**Stepper motor with encoder, NEMA 34**

**Who needs it and why**
- Builders of packaging and labelling machines drive feed rollers, belts and index tables directly.
- They want to position without a servo, and to know when a move has failed.

**Performance**
- Two-phase hybrid stepper motor, 1.8° full step, 5 N m holding torque at 5 A per phase.
- Working moves up to 600 rpm, where torque may be lower; light running up to 2,400 rpm.
- Encoder: 1,024 lines and an index.
- Shaft load: 200 N sideways, 20 mm from the flange face, and 50 N along the shaft.
- It may hold position all day, in any attitude, with no cooling through the mount.

**It must fit**
- NEMA 34 face: 86 mm square, 73 mm pilot, four 6.5 mm holes on a 69.6 mm square.
- Existing couplings: 14 mm shaft, 33 mm out, with two flats at right angles, 28 mm long and 13 mm over each.
- Current-regulating drive, 24 to 50 V DC. Encoder supply and signals are 24 V.
- Both leads end in M12 plugs. The encoder cable is the A-coded five-way type; the motor cable will be made to suit. The two must not be interchangeable.

**Limits**
- At most 130 mm behind the flange face and 70 mm above the shaft axis, loose leads apart.
- At most 3.5 kg.
- Indoors, up to 50 °C, IP20.
- The encoder can be inspected with its lead still attached.

**Business**
- 20,000 a year.
- Factory cost aim: €80, leads included.
- We are a medium-sized motor maker with pressing, winding, machining, grinding, assembly and test. Regular suppliers cover castings, forgings, sintered parts, extrusions, sheet metal, mouldings, rubber, magnets, circuit boards, finishing and cable.

## Design

**What the loads ask**

A 1.8° step with two phases needs 360 / (4 × 1.8) = 50 rotor teeth. The hard demand is 5 N m inside an 86 mm square, held all day in 50 °C air.

The side load acts 29.5 mm ahead of the front bearing's centre, and the bearings stand 66.5 mm apart. The front one carries 200 × 96 / 66.5 = 289 N, the rear one 89 N. Bending is worst at the 14.6 mm relief groove under the front bearing's rear edge: 5,540 N mm / 306 mm³ = 18 MPa, before any notch factor. Stainless steel 303 endures about 240 MPa.

**Filling the square with iron**

A tubular housing round the stator is familiar from other motors. A 3 mm wall would leave 40 mm from the axis to the edge of the iron, and the slots reach 38.3 mm. The remaining 1.7 mm could not carry the poles' flux. So the stack is the housing: 116 sheets of 0.5 mm make 58 mm, clamped between two bells by four M4 × 80 screws. This leaves 4.7 mm of iron between the slots and the flat sides. The corners are notched for the mounting bolts.

The screws stand 44.8 mm from the axis, so 5 N m asks only 112 N of friction between the clamped faces. Each screw has 11.3 mm of thread in the rear bell.

**Torque from two rotor sets**

The rotor is 52 mm across and has four toothed cores of 11.5 mm. Over that surface, 5 N m needs a mean shear of 26 kPa.

One pair of 23 mm cores round a single magnet would be simpler. But then one 50 mm ring, with 1,703 mm² of face, would feed 3,757 mm² of rim. Two sets halve that to 1,879 mm² for each magnet. An aluminium spacer parts the sets, and the two cores of a set stand half a tooth pitch apart.

Each of the eight poles has six teeth at 7°, while the rotor's pitch is 7.2°. The mismatch costs about 4% of the useful torque wave and cuts the detent wave to about 42%.

Each pole carries 24 turns of 1 mm wire. Four coils in series come to 0.36 ohm with their tracks, so both phases lose 2 × 5² × 0.36 = 18 W cold and about 24 W hot. I estimate 5.6 N m, and a winding at 105 to 109 °C on a mount that takes no heat. Unfilled nylon would soften and creep at that temperature, so the insulators are flame-retardant nylon with 30% glass.

**Keeping 0.08 mm of air**

If the bells located on the outside of the stack, the error between outside and bore would enter the air gap. Instead, each bell has a 52.15 mm spigot that enters the 52.16 mm stator bore. Fits, positions and heat then take 0.061 mm of the 0.08 mm at worst.

The shaft runs in a 6202 in front and a 6002 behind. Both have C3 clearance, because the stainless shaft grows more than the rings pressed on it.

Choosing shims for each motor would set the end play, but sorting does not suit the €80 aim. A wave spring behind the rear bearing pushes the rotor forward with 80 N, 64 N at the least. The rated push plus about 9 N of rotor weight is 59 N, so the front bearing stays on its floor while the spring gives its nominal force. A harder blow moves the rotor 0.5 mm back to a step.

**An encoder that needs no adjustment**

A light fork would have to straddle the disc. A reflective reader sits below it, so the disc goes on after the board, straight along the shaft. A shaft shoulder sets the 1.8 mm reading gap. The base's pilot and collar centre the reader within 0.46 mm of the 0.5 mm allowed, which saves an alignment station.

The lead's gland stands in a wall of the base, so the cover lifts off without it. A ring inside the cover keeps the lead's cores off the disc.

**Leads that carry the peak**

At the crest of a microstep, one phase carries 5 × 1.414 = 7.07 A for as long as the motor rests there. An A-coded M12 contact is rated at 4 A and would see (7.07 / 4)² = 3.1 times its rated heat. The power plug is therefore T-coded, 12 A. At 50 °C, with an 85 °C limit, that becomes 12 × √(35 / 45) = 10.6 A. The different coding also prevents swapping.

Joining sixteen coil ends by hand would mean 320,000 ends a year. A circuit board on the rear insulator joins them, and the power lead's four cores are soldered to it.

A header on that board would let the lead plug in last. But it would sit near the hot winding, and a pair that fits under the hood is rated at 8 A, with a 125 °C limit. By the M12 plug's sum, that leaves 8 × √(16 / 85) = 3.5 A at 109 °C, half the 7.07 A crest, and the contacts could overheat and burn. Soldered cores need no contacts there. The price is that a damaged lead can be changed only by opening the motor.

The lead has to bear the same heat. Its cores are insulated with FEP and its sheath is silicone, for 180 °C. Its 12 A become 12 × √(71 / 140) = 8.5 A at 109 °C, and 12 × √(50 / 140) = 7.2 A at 130 °C, which is as much as the insulators bear.

**Making it at 20,000 a year**

- Bells: die-cast A380, machined at fits, seats, holes and the flange's front edge. Milling them from bar would waste metal and time.
- Sheets: stamped, and clinched into packs in the die. The stator bore is honed and the rotor rim ground on its shaft.
- Insulators, hood, encoder base and cover: moulded with draft. Only the hood and base need a slide, for the gland hole.
- Coils: needle-wound on the insulated poles, then varnished.
- Shaft and spacer: turned; the shaft is then milled and ground.
- Boards: etched and routed.
- Bought: bearings, spring, shims, magnets, code disc, reader, screws, glands, connectors and cable.

**Assembly and service**

The rear bell comes first, then spring and shims, wound stator, rotor, front bell and tie screws. The magnets are magnetised in the closed motor, so they do not drag the rotor against the bore on the way in. Each lead is made up in its gland on the bench, where a spanner has room. The power lead is soldered to the wound stator with its hood already on, and the hood slides along its seat as the stator enters the rear bell. Two screws hold it there before the rotor goes in. Encoder base, board, lead plug, disc and cover follow the tie screws. The power lead is coiled and tied last. For inspection, three screws free the encoder cover.

**Check against the brief**

- Holding torque, 5 N m: to be tested; estimate 5.6 N m.
- Step and encoder: met; 1.8°, and 1,024 lines with an index, or 4,096 counts a turn.
- Speed: to be tested. With an estimated 2.8 mH, full current at 600 rpm would need 2π × 500 × 0.0028 × 7.07 = 62 V, and back EMF adds about 5.6 / 7.07 × 62.8 = 50 V a quarter cycle apart: 80 V together, above the 50 V supply. Torque has therefore begun to fall by then. It and light running at 2,400 rpm must be measured at 24 V too.
- Shaft loads: strength is met, at 18 MPa in bending and 5,000 / 339 = 15 MPa in torsion, taking only a 12 mm round inside the flats; with a notch factor of 3 on both, 3 × √(18² + 3 × 15²) = 95 MPa, against 240 MPa. Whether the spring holds against the 50 N push isn't shown: only 64 - 59 = 5 N is to spare at worst, and its order names no load tolerance. One of 10% would take 6.4 N, so a stronger spring or a closer tolerance is needed before release. The air gap under side load is to be tested: bearing clearance and magnetic pull bring the estimate to 0.076 of 0.08 mm. If it rubs, the rim must be ground smaller.
- Continuous holding at 50 °C: to be tested, with a thermocouple in the winding. At the estimated 109 °C the lead can carry 8.5 A, against a crest of 7.07 A. There is no temperature sensor in the product.
- NEMA 34 face, shaft and plugs: met; 86 mm square, 73 mm pilot, 6.5 mm holes on 69.6 mm; 14 mm shaft, 33 mm out, 13 mm over its 28 mm flats; M12 A five-way and M12 T.
- Supplies: met for the motor. Holding needs 7.07 × 0.36 = 2.5 V cold and 3.4 V hot, of at least 24 V. The encoder board's converter from 24 V isn't in the model yet.
- Encoder signals at 24 V: to be tested. The reader runs on 5 V, so a line driver on the board must raise its outputs. That too is still to be chosen and placed.
- Length: met, 118.1 mm. Height above the axis: met, 60.9 mm at the power gland.
- Mass: 3.0 kg by estimate, within 3.5 kg; to be weighed.
- IP20: met; the widest openings, the notches beside the shaft, are 5 mm, against 12.5 mm. The face is open round the shaft, so the motor is not for wet or dusty places.
- Encoder inspection: met; three screws free the cover, and the gland stays in the base.
- Cost: not costed; quotes and work times have to be added up. Castings, stampings, mouldings, the connection board and the absence of sorting or alignment serve the aim.

One more margin is used up. The reading gap can fall to 1.0 mm, which is the reader's lower limit. A wider gap would leave less room below the upper limit of 3 mm when a blow moves the rotor back.

design.py (build123d, millimetres) builds the pieces and their assembly, and ends with product, the parts list, where each made piece names the folder of its shop programs. Its other words: bodies: what moves as one, the first standing still; joins: how the copies of a body hold; joints: a tree, each at 0 in the pose drawn; flexible: thin and springy; cables: drawn only; order: each copy with the way it comes from, and how far; show: about six seconds of the product at work; stands: false if it is held, hung or bolted down; mounted: what a wall, door or bench holds; in_place: wound, tied or threaded where it sits; yearly: how many are made in a year; spec: the ratings, loads, sizes and flows of such a product; drives: what moves each axis; tools: tool points with their payload; tolerances: datums, sizes and fits that matter, by piece. Part 1 of 2:

FILE: design.py
"""Two-phase hybrid stepper motor, NEMA 34, 5 N m, 5 A, with a 1,024-line encoder and two M12 leads.

The motor's pieces are built along z, which runs from the flange face to the rear, with y up.
"""
import math
from functools import cache

from build123d import *


# ---- Frame
FRAME = 86
FRONT_L = 14  # front bell, from the flange face
STACK_L = 58
REAR_L = 25
BODY_L = FRONT_L + STACK_L + REAR_L
FLANGE_T, FLANGE_R, FLANGE_CHAMFER, EDGE = 8, 6, 0.4, 0.3
MOUNT_SQUARE, MOUNT_D = 69.6, 6.5  # NEMA 34
PILOT_D, PILOT_H = 73, 2  # NEMA 34
NOTCH = 28.5  # from the middle to the corner notches, which clear the mounting bolts
STACK_EDGE_R, BELL_EDGE_R = 2, 4
TIE_X, TIE_Y, TIE_D, TIE_L, TIE_HOLE = 38, 23.7, 4, 80, 4.5
TIE_POCKET_D, TIE_POCKET_DEPTH, TIE_POCKET_MOUTH = 9, 3.3, 4.4
TIE_THREAD_L = 13

# ---- Face of the front bell
FACE_POCKET_ID, FACE_POCKET_OD, FACE_POCKET_DEPTH, FACE_POCKET_R, FACE_RIB = 36, 56.5, 0.6, 1.2, 5
KNOCK_SQUARE, KNOCK_D = 24.4, 3  # four holes that open on the front bearing's outer ring
OPENING_D, OPENING_CROSS, OPENING_NOTCH = 15.4, 21, 5

# ---- Inside of the bells
STOCK, DRAFT_OUT, DRAFT_IN = 0.5, 1, 2  # machining stock, and draft in degrees
ROOM, REAR_ROOM, ROOM_R = 39, 40, 3  # eight-sided rooms for the coil ends, from the middle to a side
FRONT_FLOOR, FRONT_WELL, FRONT_WELL_D = 4.2, 1.4, 74
BOSS_D, SPIGOT_H, SPIGOT_PLAY = 53, 1.5, 0.01
CORING_D = 4.6  # blind holes that lighten the thick corners
FRONT_CORING, REAR_CORING = (40.4, 48.2), (37.6, 45)  # arcs that lighten the bearing bosses
CORING_RIB, CORING_L, REAR_CORING_L, CAST_R = 3, 11, 12, 0.6
REAR_WALL, HUB_END, RECESS_D, REGISTER_D, REGISTER_L, REAR_OPENING_D = 3.5, 16.5, 46.2, 47, 3, 12.5
REAR_RELIEF_D, REAR_RELIEF = 22, 1
LEAD_NOTCH_W, LEAD_NOTCH_L, HOOD_BOSS_H = 10.5, 19, 7

# ---- Stator
SHEET_T = 0.5
SHEETS = round(STACK_L / SHEET_T)
POLES, POLE_W, POLE_TEETH, TOOTH_PITCH = 8, 10.4, 6, 7  # a pole saturates only after its teeth; pitch in degrees
SHOE, YOKE = 27.7, 38.3  # from the middle to the back of a pole shoe and to the bottom of a slot
SLOT_MOUTH, SLOT_R = 3.3, 2.1  # the radius leaves iron behind the outer teeth of a shoe
ROTOR_D, AIR_GAP = 52, 0.08
BORE_D = ROTOR_D + 2 * AIR_GAP
TOOTH_GAP_D = 2  # half-round gaps between the teeth of stator and rotor, centred on the rotor's rim
DIMPLE_D, DIMPLE_H, DIMPLE_GRIP = 2.5, 0.25, 0.02  # half-sheared pegs, which the die presses into the pits of the next sheet
STATOR_DIMPLE_R, ROTOR_DIMPLE_R, ROTOR_DIMPLES = 40, 15, 5

# ---- Insulators, coils and connection ring
LINER, LINER_T = 1.4, 1.15  # from the iron to a slot liner's inner face, at its tip and at its root
LINER_PLAY, LINER_L, LINER_MOUTH, LINER_DRAFT = 0.02, 28.8, 4, 0.5  # the taper leads each liner in, and it ends as a push fit
SHUT_DRAFT = 3  # where the halves of the mould meet
CAP_H, CAP_R, RIM_T, RIM_H, LIP_H = 1.5, 1, 1.3, 8.5, 7  # the rear rim carries the ring
POST_D, POST_H, POST_TIP, POST_CIRCLE, RIB_D = 2.4, 13, 0.6, 79, 2.6  # each post stands on a rib in its liner
WIRE_D, ENAMEL, TURNS, COLUMNS = 1, 0.05, 24, 7  # close wound in four layers; the enamel is a coat, and solders without stripping
WIRE_SLIT_R, WIRE_SLIT_Z, WIRE_END = 37.7, 0.4, 11.1  # both ends of a coil are drawn into slits of the rear rim, which hold them upright
PHASE_AMPS, PHASE_OHMS, DRIVE_VOLTS = 5, 0.36, 50  # four coils of 3.8 m of wire in series, and the ring's tracks
BOARD_T, RING_OUT, RING_ID, RING_NOTCH_D, RING_HOLE = 1.6, 39.35, 55, 2.5, 1.35
LEAD_HOLE_X, LEAD_HOLE_Y = 1.5, (34.7, 29.7)  # the power lead's four cores are soldered into the ring; plug contacts would overheat there
LEAD_RISE, LEAD_BEND = (2.5, 5.2), 45.4  # height of each row of cores above the ring, and where they turn toward the gland

# ---- Rotor
SHAFT_D, SHAFT_OUT, SHAFT_CHAMFER = 14, 33, 0.4
FLAT_DEPTH, FLAT_L, FLAT_LEAN = 1, 28, 23
CENTRE_HOLE, REAR_CENTRE_HOLE = (2.5, 5.3, 5.5), (1.6, 3.4, 3.6)  # DIN 332 A: hole, mouth, depth
SEAT_D, CORE_SEAT_D, COLLAR_D, COLLAR_L = 15.006, 18.03, 20, 1.5  # bearing seats k5, cores pressed on
RELIEF_W, RELIEF_DEPTH = 1.5, 0.25
TAIL_D, TAIL_PLAY, TAIL_END, TAIL_FLAT, TAIL_FLAT_L = 8, 0.01, 113.5, 0.5, 5  # seat of the code disc, g6
NECK_D = 10  # from the rear bearing to the shoulder that sets the code disc's height
ROTOR_TEETH, CORE_BORE, CORE_SHEETS = 50, 18, 23  # rotor and stator are stacked to their lengths within half a sheet
MAGNET_D, MAGNET_T, RING_BORE, SPACER_D, SPACER_T = 50, 2, 18.2, 40, 3
FRONT_BEARING, REAR_BEARING = (15, 35, 11, 21.4), (15, 32, 9, 20.4)  # 6202, 6002: bore, outside, width, inner ring
BEARING_PLAY, BEARING_RELIEF_D = 0.01, 29  # pockets H6
FRONT_BEARING_Z, REAR_BEARING_Z = 4, 71.5
WAVE_OD, WAVE_ID, WAVE_T, WAVE_TURNS = 29.6, 24.7, 0.45, 3  # crest to crest
WAVE_H, WAVE_FREE, WAVE_NEWTONS = 4, 7.6, 80  # 64 to 88 N over the tolerances: more than the rated push and the rotor's weight
WAVE_PRESS, WAVE_BORE = 0.15, 30
SHIM_OD, SHIM_ID, SHIM_T = 31.5, 24, 0.5
END_FLOAT = 0.5  # a blow on the shaft brings the bearing's shim against a step; 0.14 to 1.15 over the tolerances, with no choice of shims

# ---- Cable hood and glands
WALL, DRAFT = 2, 1  # mouldings
HOOD_W, HOOD_H, HOOD_L, HOOD_R = 26, 10.5, 24.5, 2.5
HOOD_SEAT, HOOD_SEAT_W = 42.3, 26.4  # milled into the rear bell
HOOD_AXIS, HUMP_D, HUMP_L = 10, 17, 10
HOOD_SCREW_X, HOOD_SCREW_Z, HOOD_FOOT = 8.5, 19, 4
SCREW_D, SCREW_L, SCREW_HOLE, SCREW_ROOM = 3, 10, 3.4, 6.2  # M3 pan heads on hood and encoder
GLAND_D, GLAND_PITCH, GLAND_THREAD, GLAND_RING, GLAND_HEX, GLAND_AF, GLAND_H = 12, 1.5, 7, 1, 5, 15, 21
GLAND_NECK, GLAND_SEAL, GLAND_CORE = 12.4, 9.8, 10  # the last is the moulded hole, which is tapped for the gland's whole thread

# ---- Encoder, measured from the rear bell's face
ENCODER_D, ENCODER_L, ENCODER_FLAT, ENCODER_GLAND_Z = 70, 21, 33, 10.3
GLAND_WALL, GLAND_WALL_W, GLAND_BOSS_D, COVER_PLAY = 3.6, 23, 16.4, 0.2  # this wall stands on the base, so that the cover comes off alone
ENCODER_CIRCLE, COVER_SCREWS, BASE_SCREWS, COVER_FOOT = 60, (30, 150, 270), (0, 180), 3
BASE_T, BASE_LIP, BASE_PLAY, COLLAR_OD, COLLAR_ID, COLLAR_LEAD = 2, 1.5, 0.3, 14.4, 11.6, 0.6
REGISTER_PLAY, COLLAR_PLAY = 0.12, 0.16  # pilot and collar centre the reader within 0.46 at worst, with no adjustment; it bears 0.5
BOARD_Z, BOARD_D, BOARD_CIRCLE, BOARD_SCREWS = 5.5, 47, 39, (50, 130, 270)
BOARD_SCREW_D, BOARD_SCREW_L, BOARD_HOLE, BOARD_PILOT, BOARD_BOSS_D = 2.2, 6.5, 2.6, 1.8, 5
DISC_D, DISC_T, HUB_D, HUB_L, SET_SCREW_L = 25.4, 0.6, 13, 6, 3
READER_W, READER_H, READER_R = 4, 0.9, 11  # reflective; it looks up at the disc's track
READER_GAP = 1.8  # 1.0 to 2.5 over the tolerances; a push on the shaft widens it
GUARD_D, GUARD_T, GUARD_GAP = 28.6, 1.4, 0.6  # a wall in the cover shuts the disc off from the lead's cores and from dust
SOCKET_Y, SOCKET_PITCH, SOCKET_HOLE, SOCKET_H, SOCKET_PLUG_H = 19.5, 2, 0.75, 6, 8  # JST PH, five ways
LABEL_W, LABEL_H, LABEL_T = 36, 24, 0.1
ENCODER_VOLTS, ENCODER_AMPS = 24, 0.1

# ---- Leads and plugs
POWER_LEAD_D, FEEDBACK_LEAD_D = 7, 5.5
POWER_CORE_D, FEEDBACK_CORE_D, CORE_PITCH, SHEATH_BORE, SHEATH_END = 1.8, 1, 1.9, 5, 4  # the last is inside the gland's thread
SHEATH_GRIP, SHEATH_SQUEEZE = 14, 0.1  # length held in the plug; what the squeezed seals of gland and plug take off the diameter
M12_INSERT, M12_TERMINAL = 18, 22  # back of the insert and end of the cores, from a plug's nose
M12_D, M12_CUP_D, M12_CUP_BORE, M12_CUP_DEPTH = 12, 10.4, 8.4, 9  # IEC 61076-2, both plugs
POWER_PIN_D, POWER_PIN_CIRCLE = 1.5, 5.8  # IEC 61076-2-111, T-coded: four power contacts
FEEDBACK_PIN_D, FEEDBACK_PIN_CIRCLE = 1, 5  # IEC 61076-2-101, A-coded: four signal contacts round a fifth
POWER_KEY, FEEDBACK_KEY = (1.5, 1.2), (1.2, 0.6)  # width and height of the coding key in each cup, as a plain rib
POWER_NUT = (20, 11, 15.5)  # grip diameter, front and back, from the plug's nose
# Shells are given as (radius, distance from the nose).
POWER_SHELL = [(10, 15.6), (10, 33), (8.3, 39), (8.3, 42), (7.6, 42), (7.6, 42.6), (8.3, 42.6), (8.3, 54), (9.7, 55), (9.7, 57.5), (9, 58)]
POWER_RIBS, POWER_RIB_L, POWER_FLUTES, POWER_FLUTE_L = 16, 6, 14, 2.5
FEEDBACK_NUT, FEEDBACK_FLUTES, FEEDBACK_FLUTE_L = (14.5, 8, 15.5), 28, 5.5
FEEDBACK_SHELL = [(6.6, 15.6), (6.6, 27), (5, 32), (5, 35), (4.3, 36), (3.7, 44)]
POWER_PLUG_AT, POWER_PLUG_TURN, POWER_PLUG_RISE = (54.5, 2, 88.9), 34, 7  # nose, and the way to its cable in degrees
FEEDBACK_PLUG_AT, FEEDBACK_PLUG_TURN = (-100, 83, FEEDBACK_NUT[0] / 2), 196
# The ways of the two leads and of the tie, in the product's frame
POWER_COIL = [(1.5, 42, 96.5), (4, 32.5, 101), (1, 24.5, 106), (-8, 23, 109), (-16, 29.5, 109), (-17, 41, 106), (-15, 56.5, 101.5), (-13.5, 71.5, 103),
              (-3.5, 78.5, 108.5), (5, 74.5, 111), (8.5, 57.5, 111), (6.5, 40, 112), (2.5, 29, 115.5), (-6, 26, 118), (-14, 32, 118), (-15, 46.5, 116),
              (-14.5, 70, 115), (-6.5, 86.5, 113), (5, 88.5, 108), (12.5, 80, 102.5), (16.5, 63, 97.5)]
FEEDBACK_ARCH = [(-2.5, 111, 110.5), (-12, 113, 121), (-21, 110.5, 125.5), (-30, 105, 126), (-39.5, 94.5, 121), (-47, 76.5, 111), (-55.5, 33.5, 90.5),
                 (-65, 12.5, 63.5), (-71.5, -1.5, 37.5), (-76.5, 5.5, 17), (-81, 20.5, 7.5)]
LEAD_TIE_D = 2.6
LEAD_TIE = [(11, 30.5, 107), (9.5, 33.5, 106), (9, 35, 100.5), (5.5, 34, 95), (-2, 32, 96), (-11, 32, 99.5), (-19, 34, 103), (-22.5, 35, 108.5),
            (-18.5, 35.5, 112.5), (-10.5, 35.5, 111.5), (-0.5, 36, 109.5), (7.5, 35, 107)]

# ---- Places that follow
REAR_Z = FRONT_L + STACK_L
ROTOR_Z = FRONT_BEARING_Z + FRONT_BEARING[2] + COLLAR_L
CORE_L = CORE_SHEETS * SHEET_T
SET_L = 2 * CORE_L + MAGNET_T
SET_Z = [ROTOR_Z, ROTOR_Z + SET_L + SPACER_T]
CORES = [(z + k * (CORE_L + MAGNET_T), k * 180 / ROTOR_TEETH) for z in SET_Z for k in (0, 1)]  # south cores turned half a pitch
SHIM_Z = REAR_BEARING_Z + REAR_BEARING[2]
WAVE_Z = SHIM_Z + SHIM_T
REAR_STOP = WAVE_Z + END_FLOAT - REAR_Z
REAR_FLOOR = WAVE_Z + WAVE_H + SHIM_T - REAR_Z
SPIGOT_D = BORE_D - SPIGOT_PLAY
CAP_W = POLE_W + 2 * LINER
BOARD_TOP = BOARD_Z + BOARD_T
DISC_Z = BODY_L + BOARD_TOP + READER_H + READER_GAP
RING_TOP = RIM_H + BOARD_T
WIRE_PITCH = WIRE_D + 2 * ENAMEL
SET_SCREW_RISE = DISC_T + HUB_L / 2
POLE_ANGLES = [k * 360 / POLES for k in range(POLES)]
TIE_SPOTS = [(x, y) for x in (TIE_X, -TIE_X) for y in (TIE_Y, -TIE_Y)]
UP = (Align.CENTER, Align.CENTER, Align.MIN)
DOWN = (Align.CENTER, Align.CENTER, Align.MAX)


def polar(r, angle):
    return r * math.cos(math.radians(angle)), r * math.sin(math.radians(angle))


def turned(x, y, angle):
    c, s = polar(1, angle)
    return x * c - y * s, x * s + y * c


def half_section(points):
    """A half section through (radius, z), to be revolved about z."""
    with BuildSketch(Plane.XZ) as section:
        Polygon(*points, align=None)
    return section.sketch


def disc(d, z, spots=((0, 0),)):
    with BuildSketch(Plane.XY.offset(z)) as discs:
        with Locations(*spots):
            Circle(d / 2)
    return discs.sketch


def octagon(side, z=0, radius=0):
    with BuildSketch(Plane.XY.offset(z)) as shape:
        RegularPolygon(side, POLES, major_radius=False, rotation=180 / POLES)
        if radius:
            fillet(shape.vertices(), radius)
    return shape.sketch


def body_outline(edge_r, z=0):
    """The square with its corners notched round the mounting bolts."""
    with BuildSketch(Plane.XY.offset(z)) as outline:
        Rectangle(FRAME, 2 * NOTCH)
        Rectangle(2 * NOTCH, FRAME)
        fillet(outline.vertices().sort_by_distance((0, 0, 0))[:4], MOUNT_SQUARE / 2 - NOTCH)
        fillet([v for v in outline.vertices() if max(abs(v.X), abs(v.Y)) > FRAME / 2 - 0.01], edge_r)
    return outline.sketch


def arc_pockets(inner_d, outer_d, rib, count, corner_r, z):
    """A ring parted by ribs, of which one lies on a diagonal."""
    with BuildSketch(Plane.XY.offset(z)) as pockets:
        Circle(outer_d / 2)
        Circle(inner_d / 2, mode=Mode.SUBTRACT)
        with PolarLocations(outer_d / 2, count, 45):
            Rectangle(outer_d / 2, rib, mode=Mode.SUBTRACT)
        fillet(pockets.vertices(), corner_r)
    return pockets.sketch


def slot_mouths(width):
    with BuildSketch() as mouths:
        with PolarLocations(SHOE, POLES, 180 / POLES):
            Rectangle(YOKE - SHOE, width)
    return mouths.sketch


def slot_rooms(inset):
    """The eight winding slots, drawn in from the iron by inset."""
    with BuildSketch() as rooms:
        add(octagon(YOKE - inset))
        add(octagon(SHOE + inset), mode=Mode.SUBTRACT)
        with PolarLocations(YOKE, POLES):
            Rectangle(YOKE, POLE_W + 2 * inset, mode=Mode.SUBTRACT)
        fillet(rooms.vertices(), max(SLOT_R - inset, 0.3))
    return rooms.sketch


def level(piece, z):
    """The largest flat face of a piece at the height z."""
    return piece.faces().filter_by(Plane.XY).filter_by_position(Axis.Z, z - 0.01, z + 0.01).sort_by(SortBy.AREA)[-1]


def cored(sketch, depth):
    """What a core of the die leaves hollow: drafted, with a rounded end."""
    with BuildPart() as hollow:
        extrude(sketch, amount=depth, taper=DRAFT_IN)
        fillet(hollow.faces().filter_by(Plane.XY).group_by(Axis.Z)[-1 if depth > 0 else 0].edges(), CAST_R)
    return hollow.part


# ======================================================================== bells
CORING_SPOTS = [(y, x) for x, y in TIE_SPOTS]


@cache
def front_bell_casting():
    """As it leaves the die, which parts at the back of the flange."""
    face, pilot, seat = -STOCK, -PILOT_H - STOCK, FRONT_L + STOCK
    with BuildPart() as bell:
        with BuildSketch(Plane.XY.offset(FLANGE_T)):
            RectangleRounded(FRAME, FRAME, FLANGE_R)
        extrude(amount=face - FLANGE_T, taper=DRAFT_OUT)
        extrude(body_outline(BELL_EDGE_R, FLANGE_T), amount=seat - FLANGE_T, taper=DRAFT_IN)
        extrude(disc(PILOT_D + 2 * STOCK, face), amount=pilot - face, taper=DRAFT_IN)
        fillet(level(bell, face).inner_wires()[0].edges(), CAST_R)
        # room for the coil ends, round the bearing boss
        extrude(octagon(ROOM, seat, ROOM_R), amount=FRONT_FLOOR - seat, taper=DRAFT_IN, mode=Mode.SUBTRACT)
        fillet(level(bell, FRONT_FLOOR).edges(), 1.5)
        well, boss, top = FRONT_WELL_D / 2, BOSS_D / 2, seat + SPIGOT_H
        revolve(half_section([(0, FRONT_FLOOR), (0, FRONT_WELL), (well - 1.8, FRONT_WELL), (well - 0.6, FRONT_WELL + 0.8), (well, FRONT_FLOOR)]), Axis.Z, mode=Mode.SUBTRACT)
        revolve(half_section([(0, FRONT_WELL), (boss + 1.3, FRONT_WELL), (boss + 0.4, FRONT_WELL + 0.9), (boss, top), (0, top)]), Axis.Z)
        add(cored(arc_pockets(*FRONT_CORING, CORING_RIB, 8, 1.4, top), -CORING_L - 1), mode=Mode.SUBTRACT)
        add(cored(disc(CORING_D, seat, CORING_SPOTS), -CORING_L), mode=Mode.SUBTRACT)
        # bearing pocket, and the relief that clears its inner ring
        add(cored(disc(FRONT_BEARING[1] - STOCK, top), FRONT_BEARING_Z + STOCK - top), mode=Mode.SUBTRACT)
        add(cored(disc(BEARING_RELIEF_D, FRONT_BEARING_Z + STOCK), FRONT_WELL - FRONT_BEARING_Z - STOCK), mode=Mode.SUBTRACT)
        # shaft opening with four notches
        with BuildSketch(Plane.XY.offset(pilot)) as opening:
            Circle(OPENING_D / 2)
            Rectangle(OPENING_CROSS, OPENING_NOTCH)
            Rectangle(OPENING_NOTCH, OPENING_CROSS)
            fillet(opening.vertices(), 0.5)
        extrude(amount=FRONT_WELL - pilot, taper=DRAFT_IN, mode=Mode.SUBTRACT)
        extrude(arc_pockets(FACE_POCKET_ID, FACE_POCKET_OD, FACE_RIB, 4, FACE_POCKET_R, pilot), amount=STOCK + FACE_POCKET_DEPTH, taper=5, mode=Mode.SUBTRACT)
        # pockets for the heads of the tie screws, open to the sides
        with BuildSketch(Plane.XY.offset(face)):
            with Locations(*TIE_SPOTS):
                Circle(TIE_POCKET_D / 2)
            with GridLocations(FRAME, 2 * TIE_Y, 2, 2):
                Rectangle(FRAME - 2 * TIE_X, TIE_POCKET_MOUTH)
        extrude(amount=TIE_POCKET_DEPTH - face, taper=DRAFT_IN, mode=Mode.SUBTRACT)
        # cored leads for the drills
        extrude(disc(TIE_HOLE - 2 * STOCK, seat, TIE_SPOTS), amount=TIE_POCKET_DEPTH - seat, taper=DRAFT_IN, mode=Mode.SUBTRACT)
        with BuildSketch(Plane.XY.offset(face)):
            with GridLocations(MOUNT_SQUARE, MOUNT_SQUARE, 2, 2):
                Circle(MOUNT_D / 2 - STOCK)
        extrude(amount=FLANGE_T - face, taper=DRAFT_IN, mode=Mode.SUBTRACT)
    return bell.part


def spigot_cut(seat, way):
    """What the lathe takes off a bell on the stack's side: seat, spigot with its lead-in, and the boss's end."""
    r, top, root = SPIGOT_D / 2, seat + way * SPIGOT_H, seat - way * STOCK
    return half_section([(FRAME, seat), (SHOE, seat), (SHOE, root), (r, root), (r, top - way * EDGE), (r - EDGE, top), (0, top), (0, top + way), (FRAME, top + way)])


def pocket_cut(bearing, mouth, floor):
    r, way = (bearing[1] + BEARING_PLAY) / 2, math.copysign(1, floor - mouth)
    return half_section([(0, mouth), (r + 0.5, mouth), (r, mouth + way * 0.5), (r, floor), (0, floor)])


FLANGE_INSET = FLANGE_T * math.tan(math.radians(DRAFT_OUT)) + FLANGE_CHAMFER  # from the flange's outline to where its face begins


def flange_chamfer():
    """What the chamfer mill takes off round the flange's face."""
    with BuildPart() as waste:
        Box(FRAME + 2, FRAME + 2, 2 * FLANGE_CHAMFER, align=UP)
        for z in (0, 2 * FLANGE_CHAMFER):
            with BuildSketch(Plane.XY.offset(z)):
                RectangleRounded(FRAME - 2 * (FLANGE_INSET - z), FRAME - 2 * (FLANGE_INSET - z), FLANGE_R - FLANGE_INSET + z)
        loft(ruled=True, mode=Mode.SUBTRACT)
    return waste.part


def make_front_bell():
    r = PILOT_D / 2
    with BuildPart() as bell:
        add(front_bell_casting())
        revolve(spigot_cut(FRONT_L, 1), Axis.Z, mode=Mode.SUBTRACT)
        revolve(pocket_cut(FRONT_BEARING, FRONT_L + SPIGOT_H, FRONT_BEARING_Z), Axis.Z, mode=Mode.SUBTRACT)
        revolve(half_section([(FRAME, 0), (r, 0), (r, 0.5 - PILOT_H), (r - 0.5, -PILOT_H), (0, -PILOT_H), (0, -PILOT_H - 1), (FRAME, -PILOT_H - 1)]), Axis.Z, mode=Mode.SUBTRACT)
        with GridLocations(MOUNT_SQUARE, MOUNT_SQUARE, 2, 2):
            Cylinder(MOUNT_D / 2, FLANGE_T, align=UP, mode=Mode.SUBTRACT)
            Cone(MOUNT_D / 2 + EDGE, MOUNT_D / 2, EDGE, align=UP, mode=Mode.SUBTRACT)
        add(flange_chamfer(), mode=Mode.SUBTRACT)
        extrude(disc(TIE_HOLE, 0, TIE_SPOTS), amount=FRONT_L, mode=Mode.SUBTRACT)
        with BuildSketch(Plane.XY.offset(-PILOT_H)):
            with GridLocations(KNOCK_SQUARE, KNOCK_SQUARE, 2, 2):
                Circle(KNOCK_D / 2)
        extrude(amount=PILOT_H + FRONT_BEARING_Z + STOCK, mode=Mode.SUBTRACT)
        with Locations((0, 0, FRONT_BEARING_Z + STOCK)), GridLocations(KNOCK_SQUARE, KNOCK_SQUARE, 2, 2):  # the drill's point
            Cone(KNOCK_D / 2, 0, KNOCK_D / 2 * math.tan(math.radians(20)), align=UP, mode=Mode.SUBTRACT)
    return bell.part


def lead_notch(y0, y1):
    """The notch through which the power lead's cores reach the connection ring, from y0 up to y1."""
    with BuildPart() as notch:
        with BuildSketch(Plane.XZ.offset(-y0)) as section:
            with Locations((0, -STOCK)):
                Trapezoid(LEAD_NOTCH_W, LEAD_NOTCH_L + STOCK, 87, align=(Align.CENTER, Align.MIN))
            fillet(section.vertices().group_by(Axis.Y)[-1], 1.5)
        extrude(amount=y0 - y1)
    return notch.part


ENCODER_SPOTS = [polar(ENCODER_CIRCLE / 2, a) for a in COVER_SCREWS + BASE_SCREWS]


@cache
def rear_bell_casting():
    """As it leaves the die, which parts at the stack's seat. z = 0 is that seat."""
    seat, top, back, floor = -STOCK, -STOCK - SPIGOT_H, REAR_L + STOCK, REAR_L - REAR_WALL
    with BuildPart() as bell:
        extrude(body_outline(STACK_EDGE_R, seat), amount=back - seat, taper=DRAFT_OUT)
        extrude(octagon(REAR_ROOM, seat, ROOM_R), amount=floor - seat, taper=DRAFT_IN, mode=Mode.SUBTRACT)
        fillet(level(bell, floor).edges(), 1.5)
        revolve(half_section([(0, top), (BOSS_D / 2, top), (BOSS_D / 2 + 0.7, floor - 1), (BOSS_D / 2 + 1.8, floor), (0, floor)]), Axis.Z)
        # bosses for the screws of the encoder and of the hood
        with BuildSketch(Plane.XY.offset(floor)):
            for angle in COVER_SCREWS + BASE_SCREWS:
                SlotCenterPoint(polar(ENCODER_CIRCLE / 2 - 1.5, angle), polar(ENCODER_CIRCLE / 2, angle), 2 * SCREW_D)
            with Locations((HOOD_SCREW_X, HOOD_SEAT - HOOD_BOSS_H), (-HOOD_SCREW_X, HOOD_SEAT - HOOD_BOSS_H)):
                RectangleRounded(2 * SCREW_D, HOOD_BOSS_H - 1, 1, align=(Align.CENTER, Align.MIN))
        extrude(amount=-6, taper=DRAFT_IN)
        add(lead_notch(REAR_ROOM - 2, FRAME), mode=Mode.SUBTRACT)
        add(cored(disc(REAR_BEARING[1] - STOCK, top), REAR_STOP - STOCK - top), mode=Mode.SUBTRACT)
        add(cored(disc(WAVE_BORE - 2 * STOCK, REAR_STOP - STOCK), REAR_FLOOR - REAR_STOP), mode=Mode.SUBTRACT)
        add(cored(disc(REAR_RELIEF_D, REAR_FLOOR - STOCK), STOCK + REAR_RELIEF), mode=Mode.SUBTRACT)
        # the boss is cored out from behind
        extrude(disc(RECESS_D, back), amount=HUB_END - back, taper=DRAFT_IN, mode=Mode.SUBTRACT)
        add(cored(arc_pockets(*REAR_CORING, CORING_RIB, 4, 1.4, HUB_END), -REAR_CORING_L), mode=Mode.SUBTRACT)
        extrude(disc(REAR_OPENING_D, HUB_END), amount=REAR_FLOOR - HUB_END, taper=DRAFT_IN, mode=Mode.SUBTRACT)
        # the thick corners are cored from both ends
        add(cored(disc(CORING_D, seat, CORING_SPOTS), CORING_L), mode=Mode.SUBTRACT)
        add(cored(disc(CORING_D, back, CORING_SPOTS), -CORING_L), mode=Mode.SUBTRACT)
        extrude(disc(TIE_D - 1, seat, TIE_SPOTS), amount=9, taper=1.5, mode=Mode.SUBTRACT)
        extrude(disc(CORING_D + 0.4, back, TIE_SPOTS), amount=TIE_THREAD_L - back, taper=DRAFT_IN, mode=Mode.SUBTRACT)
    return bell.part


HOOD_SCREW_SPOTS = [(HOOD_SCREW_X, HOOD_SCREW_Z), (-HOOD_SCREW_X, HOOD_SCREW_Z)]


def make_rear_bell():
    r, end = REGISTER_D / 2, REAR_L
    with BuildPart() as bell:
        add(rear_bell_casting())
        revolve(spigot_cut(0, -1), Axis.Z, mode=Mode.SUBTRACT)
        revolve(pocket_cut(REAR_BEARING, -SPIGOT_H, REAR_STOP), Axis.Z, mode=Mode.SUBTRACT)
        extrude(disc(WAVE_BORE, REAR_STOP), amount=REAR_FLOOR - REAR_STOP, mode=Mode.SUBTRACT)  # recess for the wave washer
        revolve(half_section([(FRAME, end), (r + 0.5, end), (r, end - 0.5), (r, end - REGISTER_L), (0, end - REGISTER_L), (0, end + 1), (FRAME, end + 1)]), Axis.Z, mode=Mode.SUBTRACT)
        extrude(disc(TIE_D, 0, TIE_SPOTS), amount=TIE_THREAD_L, mode=Mode.SUBTRACT)  # M4
        extrude(disc(SCREW_D, end, ENCODER_SPOTS), amount=-REAR_WALL - 6, mode=Mode.SUBTRACT)  # M3
        with Locations((0, HOOD_SEAT, 0)):  # seat of the hood
            Box(HOOD_SEAT_W, 2, end, align=(Align.CENTER, Align.MIN, Align.MIN), mode=Mode.SUBTRACT)
        with BuildSketch(Plane.XZ.offset(-HOOD_SEAT)):
            with Locations(*HOOD_SCREW_SPOTS):
                Circle(SCREW_D / 2)  # M3
        extrude(amount=8, mode=Mode.SUBTRACT)
    return bell.part


# ======================================================================== stator
STATOR_GAPS = [polar(ROTOR_D / 2, pole + (k - (POLE_TEETH - 2) / 2) * TOOTH_PITCH) for pole in POLE_ANGLES for k in range(POLE_TEETH - 1)]


STATOR_DIMPLE_SPOTS = [polar(STATOR_DIMPLE_R, a) for a in POLE_ANGLES]


def lamination(outline, dimples, last):
    """A sheet that interlocks with the next by its dimples. The last of a pack has plain holes instead."""
    with BuildPart() as sheet:
        extrude(outline, amount=SHEET_T)
        extrude(disc(DIMPLE_D, 0, dimples), amount=SHEET_T if last else DIMPLE_H, mode=Mode.SUBTRACT)
        if not last:
            extrude(disc(DIMPLE_D + DIMPLE_GRIP, SHEET_T, dimples), amount=DIMPLE_H)
    return sheet.part


def stator_outline():
    with BuildSketch() as outline:
        add(body_outline(STACK_EDGE_R))
        Circle(BORE_D / 2, mode=Mode.SUBTRACT)
        add(slot_rooms(0), mode=Mode.SUBTRACT)
        add(slot_mouths(SLOT_MOUTH), mode=Mode.SUBTRACT)
        with Locations(*STATOR_GAPS):
            Circle(TOOTH_GAP_D / 2, mode=Mode.SUBTRACT)
        with Locations(*TIE_SPOTS):
            Circle(TIE_HOLE / 2, mode=Mode.SUBTRACT)
    return outline.sketch


def make_stator_sheet():
    return lamination(stator_outline(), STATOR_DIMPLE_SPOTS, False)


def make_stator_end_sheet():
    return lamination(stator_outline(), STATOR_DIMPLE_SPOTS, True)


POST_ANGLES = [a + 180 / POLES for a in POLE_ANGLES if a != 90]  # the post beside the lead's holes is left out, so that the ring fits one way only
POST_SPOTS = [polar(POST_CIRCLE / 2, a) for a in POST_ANGLES]


def liner_rooms(ribs=()):
    """The rooms inside the slot liners. They narrow with the liners' outside, so that the wall stays even."""
    with BuildPart() as rooms:
        extrude(slot_rooms(LINER_T), amount=-LINER_L, taper=LINER_DRAFT)
        if ribs:
            extrude(disc(RIB_D, 0, ribs), amount=-LINER_L, taper=-LINER_DRAFT, mode=Mode.SUBTRACT)
    return rooms.part


def liner_mouths():
    """The slits for the winding needle, which widen toward the liners' tips."""
    with BuildPart() as mouths:
        extrude(slot_mouths(LINER_MOUTH), amount=-LINER_L, taper=-SHUT_DRAFT)
    return mouths.part


def pole_caps():
    """A cap with rounded edges across the end of each pole."""
    with BuildPart() as cap:
        with BuildSketch(Plane.YZ.offset(SHOE + LINER_T / 2)) as section:
            Rectangle(POLE_W + 2 * LINER_T, CAP_H, align=(Align.CENTER, Align.MIN))
            fillet(section.vertices().group_by(Axis.Y)[-1], CAP_R)
        extrude(amount=YOKE - SHOE - LINER_T)
    return [cap.part.rotate(Axis.Z, angle) for angle in POLE_ANGLES]


def insulator_frame(rim_h, ribs=()):
    """Slot liners that reach to the middle of the stack, caps, and the rim and lips between which the coil ends lie. z = 0 is the stack's end."""
    with BuildPart() as frame:
        extrude(slot_rooms(LINER_PLAY), amount=-LINER_L, taper=LINER_DRAFT)
        add([liner_rooms(ribs), liner_mouths()], mode=Mode.SUBTRACT)
        extrude(octagon(YOKE - LINER_T + RIM_T), amount=rim_h, taper=LINER_DRAFT)
        extrude(octagon(YOKE - LINER_T), amount=rim_h, taper=-LINER_DRAFT, mode=Mode.SUBTRACT)
        with BuildSketch():
            add(octagon(SHOE + LINER_T))
            add(octagon(SHOE + LINER_T - RIM_T), mode=Mode.SUBTRACT)
            add(slot_mouths(LINER_MOUTH), mode=Mode.SUBTRACT)
        extrude(amount=LIP_H, taper=LINER_DRAFT)
        add(pole_caps())
    return frame.part


def make_front_insulator():
    return insulator_frame(LIP_H)


def wire_slits():
    """A slit in the rim for each end of each coil; its floor is a ramp that keeps the wire off the iron."""
    with BuildPart() as slits:
        with BuildSketch():
            with Locations(COIL_STARTS[0], COIL_ENDS[0]):
                Rectangle(2 * RIM_T, WIRE_PITCH)
        extrude(amount=RIM_H, taper=-LINER_DRAFT)
        split(bisect_by=Plane((YOKE - LINER_T, 0, WIRE_SLIT_Z), z_dir=(-1, 0, 1)))
        split(bisect_by=Plane.YZ.offset(YOKE - LINER_T - 0.1))
    return [slit.rotate(Axis.Z, angle) for slit in slits.solids() for angle in POLE_ANGLES]


def make_rear_insulator():
    with BuildPart() as insulator:
        add(insulator_frame(RIM_H, POST_SPOTS))
        add(wire_slits(), mode=Mode.SUBTRACT)
        # these posts centre the connection ring before it meets the wires
        r = POST_D / 2 - (POST_H - POST_TIP) * math.tan(math.radians(LINER_DRAFT))
        with BuildPart(mode=Mode.PRIVATE) as post:
            revolve(half_section([(0, 0), (POST_D / 2, 0), (r, POST_H - POST_TIP), (r - POST_TIP, POST_H), (0, POST_H)]), Axis.Z)
        with Locations(*POST_SPOTS):
            add(post.part)
    return insulator.part


def coil_corners():
    """The wire round the pole that points along x, as corners (point, bend radius); z = 0 is the rear end of the stack.

    It comes in from its slit beside the rim, moves on one column at each rear end turn, and climbs a layer at a front one.
    """
    u = lambda column: (YOKE + SHOE) / 2 + ((COLUMNS - 1) / 2 - column) * WIRE_PITCH
    v = lambda layer: (CAP_W + WIRE_D) / 2 + layer * WIRE_PITCH
    h = lambda layer: CAP_H + WIRE_PITCH / 2 + layer * WIRE_PITCH
    r = lambda layer: CAP_R + WIRE_PITCH / 2 + layer * WIRE_PITCH
    end = lambda x, y: [((x, y, WIRE_SLIT_Z), r(0)), ((WIRE_SLIT_R, y, WIRE_SLIT_Z + WIRE_SLIT_R - x), r(0)), ((WIRE_SLIT_R, y, WIRE_END), 0)]
    corners, column, layer, way = end(u(0), v(0))[::-1], 0, 0, 1
    for turn in range(TURNS):
        climb = column == (COLUMNS - 1 if way > 0 else 0)
        corners += [((u(column), y, -STACK_L - h(layer)), r(layer)) for y in (v(layer), -v(layer + climb))]
        layer, way = layer + climb, -way if climb else way
        if turn < TURNS - 1:
            corners += [((u(column), -v(layer), h(layer)), r(layer)), ((u(column + way), v(layer), h(layer)), r(layer))]
            column += way
    return corners + end(u(column), -v(layer))


def make_coil():
    corners = [(Vector(p), r) for p, r in coil_corners()]
    with BuildPart() as coil:
        with BuildLine() as wire:
            last = corners[0][0]
            for (before, _), (corner, r), (after, _) in zip(corners, corners[1:], corners[2:]):
                back, on = (before - corner).normalized(), (after - corner).normalized()
                half = math.radians(back.get_angle(on)) / 2
                start, stop = (corner + leg * (r / math.tan(half)) for leg in (back, on))
                Line(last, start)
                ThreePointArc(start, corner + (back + on).normalized() * (r / math.sin(half) - r), stop)
                last = stop
            Line(last, corners[-1][0])
        with BuildSketch(Plane(corners[0][0])):
            Circle(WIRE_D / 2)
        sweep(path=wire.wire())
    return coil.part


COIL_STARTS = [turned(*coil_corners()[0][0][:2], a) for a in POLE_ANGLES]
COIL_ENDS = [turned(*coil_corners()[-1][0][:2], a) for a in POLE_ANGLES]
LEAD_HOLES = [(x * LEAD_HOLE_X, y) for y in LEAD_HOLE_Y for x in (-1, 1)]


def make_connection_ring():
    with BuildPart() as ring:
        with BuildSketch():
            add(octagon(RING_OUT))
            Circle(RING_ID / 2, mode=Mode.SUBTRACT)
            for angle in POLE_ANGLES:  # the corners clear the bell's radii
                with PolarLocations(RING_OUT / math.cos(math.pi / POLES), 1, angle + 180 / POLES):
                    Rectangle(1, 2 * ROOM_R, mode=Mode.SUBTRACT)
            for angle in POST_ANGLES:  # notches for the insulator's posts
                SlotCenterPoint(polar(POST_CIRCLE / 2 + 2, angle), polar(POST_CIRCLE / 2, angle), RING_NOTCH_D, mode=Mode.SUBTRACT)
            with Locations(*COIL_STARTS, *COIL_ENDS, *LEAD_HOLES):
                Circle(RING_HOLE / 2, mode=Mode.SUBTRACT)
        extrude(amount=BOARD_T)
    return ring.part


# ======================================================================== rotor
def shaft_profile():
    """(radius, z) from the front face to the rear face, with a grinding relief at the shoulders of the bearings and of the code disc."""
    out, seat, core, neck, tail = SHAFT_D / 2, SEAT_D / 2, CORE_SEAT_D / 2, NECK_D / 2, (TAIL_D - TAIL_PLAY) / 2
    start, collar, end = FRONT_BEARING_Z - 0.5, ROTOR_Z - COLLAR_L, SHIM_Z + 0.5
    under = lambda r: round(r - RELIEF_DEPTH, 1)
    return [
        (out - SHAFT_CHAMFER, -SHAFT_OUT), (out, SHAFT_CHAMFER - SHAFT_OUT), (out, start - 0.5), (seat, start),
        (seat, collar - RELIEF_W), (under(seat), collar - RELIEF_W), (under(seat), collar), (COLLAR_D / 2, collar),
        (COLLAR_D / 2, ROTOR_Z), (core, ROTOR_Z), (core, REAR_BEARING_Z - 1), (core - EDGE, REAR_BEARING_Z),
        (under(seat), REAR_BEARING_Z), (under(seat), REAR_BEARING_Z + RELIEF_W), (seat, REAR_BEARING_Z + RELIEF_W),
        (seat, end), (seat - 0.5, end + 0.5), (neck + 1, end + 0.5), (neck, end + 1.5), (neck, DISC_Z),
        (under(tail), DISC_Z), (under(tail), DISC_Z + RELIEF_W), (tail, DISC_Z + RELIEF_W), (tail, TAIL_END - SHAFT_CHAMFER), (tail - SHAFT_CHAMFER, TAIL_END),
    ]


def centre_hole(sizes, z, way):
    """A 60 degree centre hole with a drill's point, as (radius, z) from its mouth to the axis."""
    hole, mouth, depth = sizes
    cone, point = (mouth - hole) / 2 / math.tan(math.radians(30)), hole / 2 / math.tan(math.radians(59))
    return [(mouth / 2, z), (hole / 2, z + way * cone), (hole / 2, z + way * (depth - point)), (0, z + way * depth)]


def make_shaft():
    with BuildPart() as shaft:
        revolve(half_section(centre_hole(CENTRE_HOLE, -SHAFT_OUT, 1)[::-1] + shaft_profile() + centre_hole(REAR_CENTRE_HOLE, TAIL_END, -1)), Axis.Z)
        with BuildSketch(Plane.XY.offset(-SHAFT_OUT)):
            with PolarLocations(SHAFT_D / 2, 2, 0, 180):
                Rectangle(2 * FLAT_DEPTH, SHAFT_D)
        extrude(amount=FLAT_L, mode=Mode.SUBTRACT)
        with Locations((TAIL_D / 2, 0, TAIL_END)):  # flat for the set screw of the code disc
            Box(2 * TAIL_FLAT, TAIL_D, TAIL_FLAT_L, align=DOWN, mode=Mode.SUBTRACT)
    return shaft.part


ROTOR_GAPS = [polar(ROTOR_D / 2, (k + 0.5) * 360 / ROTOR_TEETH) for k in range(ROTOR_TEETH)]
ROTOR_DIMPLE_SPOTS = [polar(ROTOR_DIMPLE_R, k * 360 / ROTOR_DIMPLES) for k in range(ROTOR_DIMPLES)]


def rotor_outline():
    with BuildSketch() as outline:
        Circle(ROTOR_D / 2)
        Circle(CORE_BORE / 2, mode=Mode.SUBTRACT)
        with Locations(*ROTOR_GAPS):
            Circle(TOOTH_GAP_D / 2, mode=Mode.SUBTRACT)
    return outline.sketch


def make_rotor_sheet():
    return lamination(rotor_outline(), ROTOR_DIMPLE_SPOTS, False)


def make_rotor_end_sheet():
    return lamination(rotor_outline(), ROTOR_DIMPLE_SPOTS, True)


def plain_ring(bore, outside, height, edge=0):
    with BuildPart() as ring:
        Cylinder(outside / 2, height, align=UP)
        Cylinder(bore / 2, height, align=UP, mode=Mode.SUBTRACT)
        if edge:
            chamfer(ring.edges().filter_by(GeomType.CIRCLE), edge)
    return ring.part


def make_magnet_ring():
    return plain_ring(RING_BORE, MAGNET_D, MAGNET_T, EDGE)


def make_rotor_spacer():
    return plain_ring(RING_BORE, SPACER_D, SPACER_T, EDGE)


def bearing_inner(bearing):
    bore, _, width, inner = bearing
    with BuildPart() as ring:
        add(plain_ring(bore, inner, width, EDGE))
        with Locations((0, 0, width / 2)):  # raceway
            Torus(inner / 2 + 1.5, 2.32, mode=Mode.SUBTRACT)
    return ring.part


def bearing_outer(bearing):
    """The outer ring, with the row of balls and the shields, which are sunk into its faces."""
    _, outside, width, inner = bearing
    with BuildPart() as ring:
        add(plain_ring(inner + 0.4, outside, width))
        chamfer(ring.edges().filter_by(GeomType.CIRCLE).sort_by(SortBy.RADIUS)[-2:], EDGE)
        for z, way in ((0, 1), (width, -1)):
            extrude(disc(outside - 5, z), amount=way * EDGE, mode=Mode.SUBTRACT)
        with Locations((0, 0, width / 2)):
            Torus(inner / 2 + 1.5, 2.3)
    return ring.part


def make_wave_washer():
    """Flat wire with three waves a turn, crest on crest."""
    rise = (WAVE_H + 2 * WAVE_PRESS - WAVE_T / 2) / WAVE_TURNS
    wave = (rise - WAVE_T / 2) / 2
    with BuildPart() as washer:
        for turn in range(WAVE_TURNS):
            height = lambda a: turn * rise + wave * (1 + (-1) ** turn * math.cos(math.radians(3 * a)))
            rims = [Edge.make_spline([(*polar(d / 2, a), height(a)) for a in range(0, 360, 10)], periodic=True) for d in (WAVE_ID, WAVE_OD)]
            extrude(Face.make_surface_from_curves(*rims), amount=WAVE_T, dir=(0, 0, 1))
    return washer.part


def make_bearing_shim():
    return plain_ring(SHIM_ID, SHIM_OD, SHIM_T)


def make_seat_shim():
    """Keeps the wave washer's crests off the aluminium."""
    return plain_ring(SHIM_ID, WAVE_OD, SHIM_T)


# ======================================================================== cable hood and glands
HOOD_SPOTS = [(x, -z) for x, z in HOOD_SCREW_SPOTS]


def hood_hump(d, start):
    """The half-round tunnel over the lead, closed by a quarter ball."""
    with BuildPart() as hump:
        with BuildSketch(Plane.XY.offset(HOOD_AXIS)):
            with BuildLine():
                Polyline((0, -HUMP_L - d / 2), (0, -start), (d / 2, -start), (d / 2, -HUMP_L))
                RadiusArc((d / 2, -HUMP_L), (0, -HUMP_L - d / 2), d / 2)
            make_face()
        revolve(axis=Axis((0, 0, HOOD_AXIS), (0, -1, 0)), revolution_arc=180)
    return hump.part

def hood_room():
    """Room for the lead's cores, which leaves a boss round the gland's thread and one in each rear corner."""
    inner = HUMP_D - 2 * WALL
    with BuildPart() as room:
        with BuildSketch():
            with Locations((0, -WALL)):
                Rectangle(HOOD_W - 2 * WALL, HOOD_L - 2 * WALL, align=(Align.CENTER, Align.MAX))
            for x, y in HOOD_SPOTS:
                with Locations((x + math.copysign(WALL, x), y - WALL)):
                    RectangleRounded(SCREW_ROOM + 3 + 2 * WALL, SCREW_ROOM + 3 + 2 * WALL, SCREW_ROOM / 2 + 1.5, mode=Mode.SUBTRACT)
        extrude(amount=HOOD_H - WALL, taper=DRAFT)
        fillet(level(room, HOOD_H - WALL).edges().sort_by(Axis.Y)[:-1], WALL / 4)
        add(hood_hump(inner, GLAND_THREAD))
        with BuildSketch(Plane.XY.offset(HOOD_AXIS)):
            with Locations((0, -HUMP_L)):
                Circle(inner / 2)
                Rectangle(inner, HUMP_L - GLAND_THREAD, align=(Align.CENTER, Align.MIN))
        extrude(amount=HOOD_H - WALL - HOOD_AXIS)
        extrude(gland_hole(HUMP_D, 0, HOOD_AXIS), amount=GLAND_THREAD, mode=Mode.SUBTRACT)
    return room.part


def gland_hole(d, y, z):
    with BuildSketch(Plane.XZ.offset(-y)) as hole:
        with Locations((0, z)):
            Circle(d / 2)
    return hole.sketch


def cable_hood_moulding():
    """It stands on z = 0; its front face, which takes the gland, is y = 0."""
    with BuildPart() as hood:
        with BuildSketch():
            RectangleRounded(HOOD_W, 2 * HOOD_L, HOOD_R + 0.5)
        extrude(amount=HOOD_H, taper=DRAFT)
        fillet(hood.faces().sort_by(Axis.Z)[-1].edges(), HOOD_R)
        split(bisect_by=Plane.XZ)
        add(hood_hump(HUMP_D, 0))
        add(hood_room(), mode=Mode.SUBTRACT)
        extrude(disc(SCREW_ROOM, HOOD_H + 2, HOOD_SPOTS), amount=HOOD_FOOT - HOOD_H - 2, taper=DRAFT, mode=Mode.SUBTRACT)
        extrude(disc(SCREW_HOLE + 0.1, HOOD_FOOT, HOOD_SPOTS), amount=-HOOD_FOOT, taper=DRAFT, mode=Mode.SUBTRACT)
        extrude(gland_hole(GLAND_CORE, 0, HOOD_AXIS), amount=GLAND_THREAD + 0.5, taper=DRAFT, mode=Mode.SUBTRACT)
    return hood.part


def make_cable_hood():
    with BuildPart() as hood:
        add(cable_hood_moulding())
        extrude(gland_hole(GLAND_D, 0, HOOD_AXIS), amount=GLAND_THREAD + 0.5, mode=Mode.SUBTRACT)  # M12 x 1.5
    return hood.part


def gland_hexagon(z, height):
    with BuildPart() as hexagon:
        extrude(disc(1.15 * GLAND_AF, z), amount=height)
        chamfer(hexagon.faces().sort_by(Axis.Z)[-1].edges(), 0.7)
        with BuildSketch(Plane.XY.offset(z)):
            RegularPolygon(GLAND_AF / 2, 6, major_radius=False)
        extrude(amount=height, mode=Mode.INTERSECT)
    return hexagon.part


def make_gland_body():
    r, bore, top = GLAND_D / 2, POWER_LEAD_D / 2 + 0.4, 0.66 * GLAND_H
    with BuildPart() as body:
        add(gland_hexagon(GLAND_RING, GLAND_HEX - GLAND_RING))
        revolve(half_section([(0, -GLAND_THREAD), (r - 0.7, -GLAND_THREAD), (r, 0.7 - GLAND_THREAD), (r, GLAND_HEX), (GLAND_NECK / 2, GLAND_HEX), (GLAND_NECK / 2, top), (0, top)]), Axis.Z)
        revolve(half_section([(0, -GLAND_THREAD), (bore, -GLAND_THREAD), (bore, GLAND_HEX), (GLAND_SEAL / 2, GLAND_HEX), (GLAND_SEAL / 2, top), (0, top)]), Axis.Z, mode=Mode.SUBTRACT)
    return body.part


def make_gland_ring():
    return plain_ring(GLAND_D + 0.2, GLAND_AF, GLAND_RING)


def gland_seal(lead_d):
    r, outer = lead_d / 2, GLAND_SEAL / 2 - 0.05
    with BuildPart() as seal:
        revolve(half_section([(r, GLAND_HEX), (outer, GLAND_HEX), (outer, 0.7 * GLAND_H), (POWER_LEAD_D / 2 + 0.6, 0.93 * GLAND_H), (r, 0.93 * GLAND_H)]), Axis.Z)
    return seal.part


def make_gland_nut():
    low, mouth, r = GLAND_HEX + 1, POWER_LEAD_D / 2 + 0.7, 0.48 * GLAND_AF
    with BuildPart() as nut:
        add(gland_hexagon(low, 0.64 * GLAND_H - low))
        with BuildSketch(Plane.XZ):
            with BuildLine():
                Polyline((mouth + 0.5, GLAND_H), (0, GLAND_H), (0, low), (r, low), (r, 0.7 * GLAND_H))
                RadiusArc((r, 0.7 * GLAND_H), (mouth + 0.5, GLAND_H), -0.42 * GLAND_AF)
            make_face()
        revolve(axis=Axis.Z)
        neck = GLAND_NECK / 2 + 0.05
        revolve(half_section([(0, low), (neck, low), (neck, 0.67 * GLAND_H), (GLAND_SEAL / 2, 0.7 * GLAND_H + 0.1), (mouth, 0.93 * GLAND_H), (mouth, GLAND_H), (0, GLAND_H)]), Axis.Z, mode=Mode.SUBTRACT)
    return nut.part


# ======================================================================== encoder
COVER_SPOTS = [polar(ENCODER_CIRCLE / 2, a) for a in COVER_SCREWS]
BASE_SPOTS = [polar(ENCODER_CIRCLE / 2, a) for a in BASE_SCREWS]
BOARD_SPOTS = [polar(BOARD_CIRCLE / 2, a) for a in BOARD_SCREWS]
SOCKET_PINS = [((2 - k) * SOCKET_PITCH, SOCKET_Y) for k in range(5)]
GLAND_SEAT = ENCODER_FLAT - GLAND_WALL + GLAND_THREAD


def dents(width, z):
    """The hollows in the cover's side, one for each screw."""
    with BuildSketch(Plane.XY.offset(z)) as hollows:
        for angle in COVER_SCREWS:
            SlotCenterPoint(polar(ENCODER_CIRCLE / 2 + 3, angle), polar(ENCODER_CIRCLE / 2, angle), width)
    return hollows.sketch


def cover_room(height):
    """The inside of the cover: round, flat at the top, dented at each screw, and with the guard round the code disc."""
    low = BOARD_TOP + GUARD_GAP - BASE_T
    with BuildPart() as room:
        extrude(disc(ENCODER_D - 2 * WALL, 0), amount=height, taper=DRAFT)
        fillet(room.faces().sort_by(Axis.Z)[-1].edges(), WALL / 2)
        split(bisect_by=Plane((0, ENCODER_FLAT - WALL, 0), z_dir=(0, *polar(1, DRAFT))), keep=Keep.BOTTOM)
        extrude(dents(SCREW_ROOM + 0.6 + 2 * WALL, height), amount=-height, taper=DRAFT, mode=Mode.SUBTRACT)
        r, lean = GUARD_D / 2, (height - low) * math.tan(math.radians(DRAFT))
        revolve(half_section([(r, height), (r + lean, low), (r + GUARD_T - lean, low), (r + GUARD_T, height)]), Axis.Z, mode=Mode.SUBTRACT)
    return room.part


def gland_wall(play, y, z):
    """The outline of the base's wall, in a plane that looks along -y; z is the top of the base's plate."""
    with BuildSketch(Plane.XZ.offset(-y)) as wall:
        with Locations((0, z)):
            Trapezoid(GLAND_WALL_W + 2 * play, ENCODER_L - BASE_T - WALL - COVER_PLAY + play, 90 - 2 * SHUT_DRAFT, align=(Align.CENTER, Align.MIN))
        fillet(wall.vertices().group_by(Axis.Y)[-1], 2 * WALL + play)
    return wall.sketch


def encoder_base_moulding():
    with BuildPart() as base:
        with BuildSketch():
            Circle(ENCODER_D / 2)
            with Locations((0, ENCODER_FLAT)):
                Rectangle(ENCODER_D, ENCODER_D, align=(Align.CENTER, Align.MIN), mode=Mode.SUBTRACT)
        extrude(amount=BASE_T)
        # pilot in the rear bell, and the lip that centres the cover
        r = (REGISTER_D - REGISTER_PLAY) / 2
        revolve(half_section([(r - BASE_LIP, 0), (r, 0), (r, EDGE - WALL), (r - EDGE, -WALL), (r - BASE_LIP + 0.1, -WALL)]), Axis.Z)
        with BuildSketch(Plane.XY.offset(BASE_T)):
            Circle((ENCODER_D - BASE_PLAY) / 2 - WALL - 0.05)
            Circle(ENCODER_D / 2 - WALL - BASE_LIP, mode=Mode.SUBTRACT)
            for angle in COVER_SCREWS + BASE_SCREWS + (90,):
                with PolarLocations(ENCODER_CIRCLE / 2, 1, angle):
                    Rectangle(ENCODER_D / 4, ENCODER_D / 2 if angle == 90 else 2 * SCREW_ROOM, mode=Mode.SUBTRACT)
        extrude(amount=BASE_LIP)
        # the collar centres the board, which lies on three bosses
        r, top = COLLAR_OD / 2, BOARD_TOP + COLLAR_LEAD
        revolve(half_section([(0, BASE_T), (r + 0.1, BASE_T), (r, BOARD_Z), (r, top - EDGE), (r - EDGE, top), (0, top)]), Axis.Z)
        extrude(disc(BOARD_BOSS_D, BASE_T, BOARD_SPOTS), amount=BOARD_Z - BASE_T, taper=DRAFT)
        fillet([edge for edge in level(base, BASE_T).edges() if edge.is_closed], WALL / 4)
        extrude(disc(COLLAR_ID, 0), amount=top, taper=DRAFT, mode=Mode.SUBTRACT)
        extrude(disc(BOARD_PILOT, 0, BOARD_SPOTS), amount=BOARD_Z, mode=Mode.SUBTRACT)
        extrude(disc(SCREW_HOLE, 0, ENCODER_SPOTS), amount=BASE_T, mode=Mode.SUBTRACT)
        # wall and boss for the gland
        with BuildPart():
            extrude(gland_wall(0, ENCODER_FLAT, BASE_T), amount=GLAND_WALL)
            split(bisect_by=Plane((0, ENCODER_FLAT - GLAND_WALL, BASE_T), z_dir=(0, *polar(1, -DRAFT))))
        extrude(gland_hole(GLAND_BOSS_D, ENCODER_FLAT, ENCODER_GLAND_Z), amount=ENCODER_FLAT - GLAND_SEAT, taper=DRAFT)
        extrude(gland_hole(GLAND_CORE, GLAND_SEAT, ENCODER_GLAND_Z), amount=GLAND_THREAD + 1, taper=DRAFT, mode=Mode.SUBTRACT)
    return base.part


def make_encoder_base():
    with BuildPart() as base:
        add(encoder_base_moulding())
        extrude(gland_hole(GLAND_D, GLAND_SEAT, ENCODER_GLAND_Z), amount=GLAND_THREAD + 1, mode=Mode.SUBTRACT)  # M12 x 1.5
    return base.part


def make_encoder_board():
    """It is fitted face down: its small parts look at the base, reader and socket at the cover."""
    with BuildPart() as board:
        with BuildSketch():
            Circle(BOARD_D / 2)
            for d, spots in ((COLLAR_OD + COLLAR_PLAY, [(0, 0)]), (BOARD_HOLE, BOARD_SPOTS), (SOCKET_HOLE, SOCKET_PINS)):
                with Locations(*spots):
                    Circle(d / 2, mode=Mode.SUBTRACT)
        extrude(amount=BOARD_T)
    return board.part


def make_encoder_reader():
    """Emitter and receiver side by side in one flat case."""
    with BuildPart() as reader:
        Box(READER_W, READER_W, READER_H, align=UP)
    return reader.part


def make_code_disc():
    """The track is on its face at z = 0."""
    with BuildPart() as wheel:
        Cylinder(DISC_D / 2, DISC_T, align=UP)
        Cylinder(HUB_D / 2, DISC_T + HUB_L, align=UP)
        Cylinder(TAIL_D / 2, DISC_T + HUB_L, align=UP, mode=Mode.SUBTRACT)
        chamfer(level(wheel, 0).inner_wires()[0].edges(), EDGE)
        with Locations(Location((0, 0, SET_SCREW_RISE), (0, 90, 0))):
            Cylinder(SCREW_D / 2, HUB_D, align=UP, mode=Mode.SUBTRACT)  # M3
    return wheel.part


def make_encoder_socket():
    """JST PH header, about its middle pin."""
    with BuildPart() as socket:
        with Locations((0.55, 0, 0)):
            Box(4.5, 11.9, SOCKET_H, align=UP)
        with Locations((0.55, 0, 1.5)):
            Box(3.5, 10.9, SOCKET_H, align=UP, mode=Mode.SUBTRACT)
        with Locations((-1.5, 0, 1.5)):  # keyway
            Box(1, 7, SOCKET_H, align=UP, mode=Mode.SUBTRACT)
        with Locations((2.55, 0, 3)), GridLocations(0, 6, 1, 2):  # windows for the plug's catches
            Box(0.5, 1.6, 1.5, align=UP, mode=Mode.SUBTRACT)
        with GridLocations(0, SOCKET_PITCH, 1, 5):
            Box(0.5, 0.5, BOARD_T + 1.4, align=DOWN)
    return socket.part


def make_encoder_socket_plug():
    with BuildPart() as plug:
        with Locations((0.55, 0, 1.5)):
            Box(3.4, 10.8, SOCKET_PLUG_H - 1.5, align=UP)
        with Locations((0.55, 0, SOCKET_PLUG_H)):
            Box(4.5, 11.8, 1.2, align=DOWN)
        with Locations((-1.3, 0, 2)):  # key
            Box(0.8, 6.8, SOCKET_PLUG_H - 2, align=UP)
        for y in (-3, 3):  # catches
            with BuildSketch(Plane.XZ.offset(y)):
                Polygon((2.2, 3.1), (2.65, 4.1), (2.65, 4.45), (2.2, 4.45), align=None)
            extrude(amount=0.7, both=True)
        with Locations((0, 0, SOCKET_PLUG_H)), GridLocations(0, SOCKET_PITCH, 1, 5):
            Box(1.5, 1.4, 3, align=DOWN, mode=Mode.SUBTRACT)
    return plug.part


def cover_notch(y):
    """The notch that goes over the base's wall, from y down into the cover."""
    with BuildPart() as notch:
        extrude(gland_wall(COVER_PLAY, y, 0), amount=y - ENCODER_FLAT + 2 * WALL)
    return notch.part


def make_encoder_cover():
    """z = 0 lies on the encoder base."""
    height = ENCODER_L - BASE_T
    with BuildPart() as cover:
        extrude(disc(ENCODER_D, 0), amount=height, taper=DRAFT)
        fillet(cover.faces().sort_by(Axis.Z)[-1].edges(), WALL)
        split(bisect_by=Plane((0, ENCODER_FLAT, 0), z_dir=(0, *polar(1, DRAFT))), keep=Keep.BOTTOM)
        extrude(dents(SCREW_ROOM + 0.6, height), amount=COVER_FOOT - height, taper=DRAFT, mode=Mode.SUBTRACT)
        add([cover_room(height - WALL), cover_notch(ENCODER_FLAT)], mode=Mode.SUBTRACT)
        extrude(disc(SCREW_HOLE, 0, COVER_SPOTS), amount=COVER_FOOT, mode=Mode.SUBTRACT)
    return cover.part


def make_rating_label():
    with BuildPart() as label:
        with BuildSketch():
            RectangleRounded(LABEL_W, LABEL_H, 2)
        extrude(amount=LABEL_T)
    return label.part
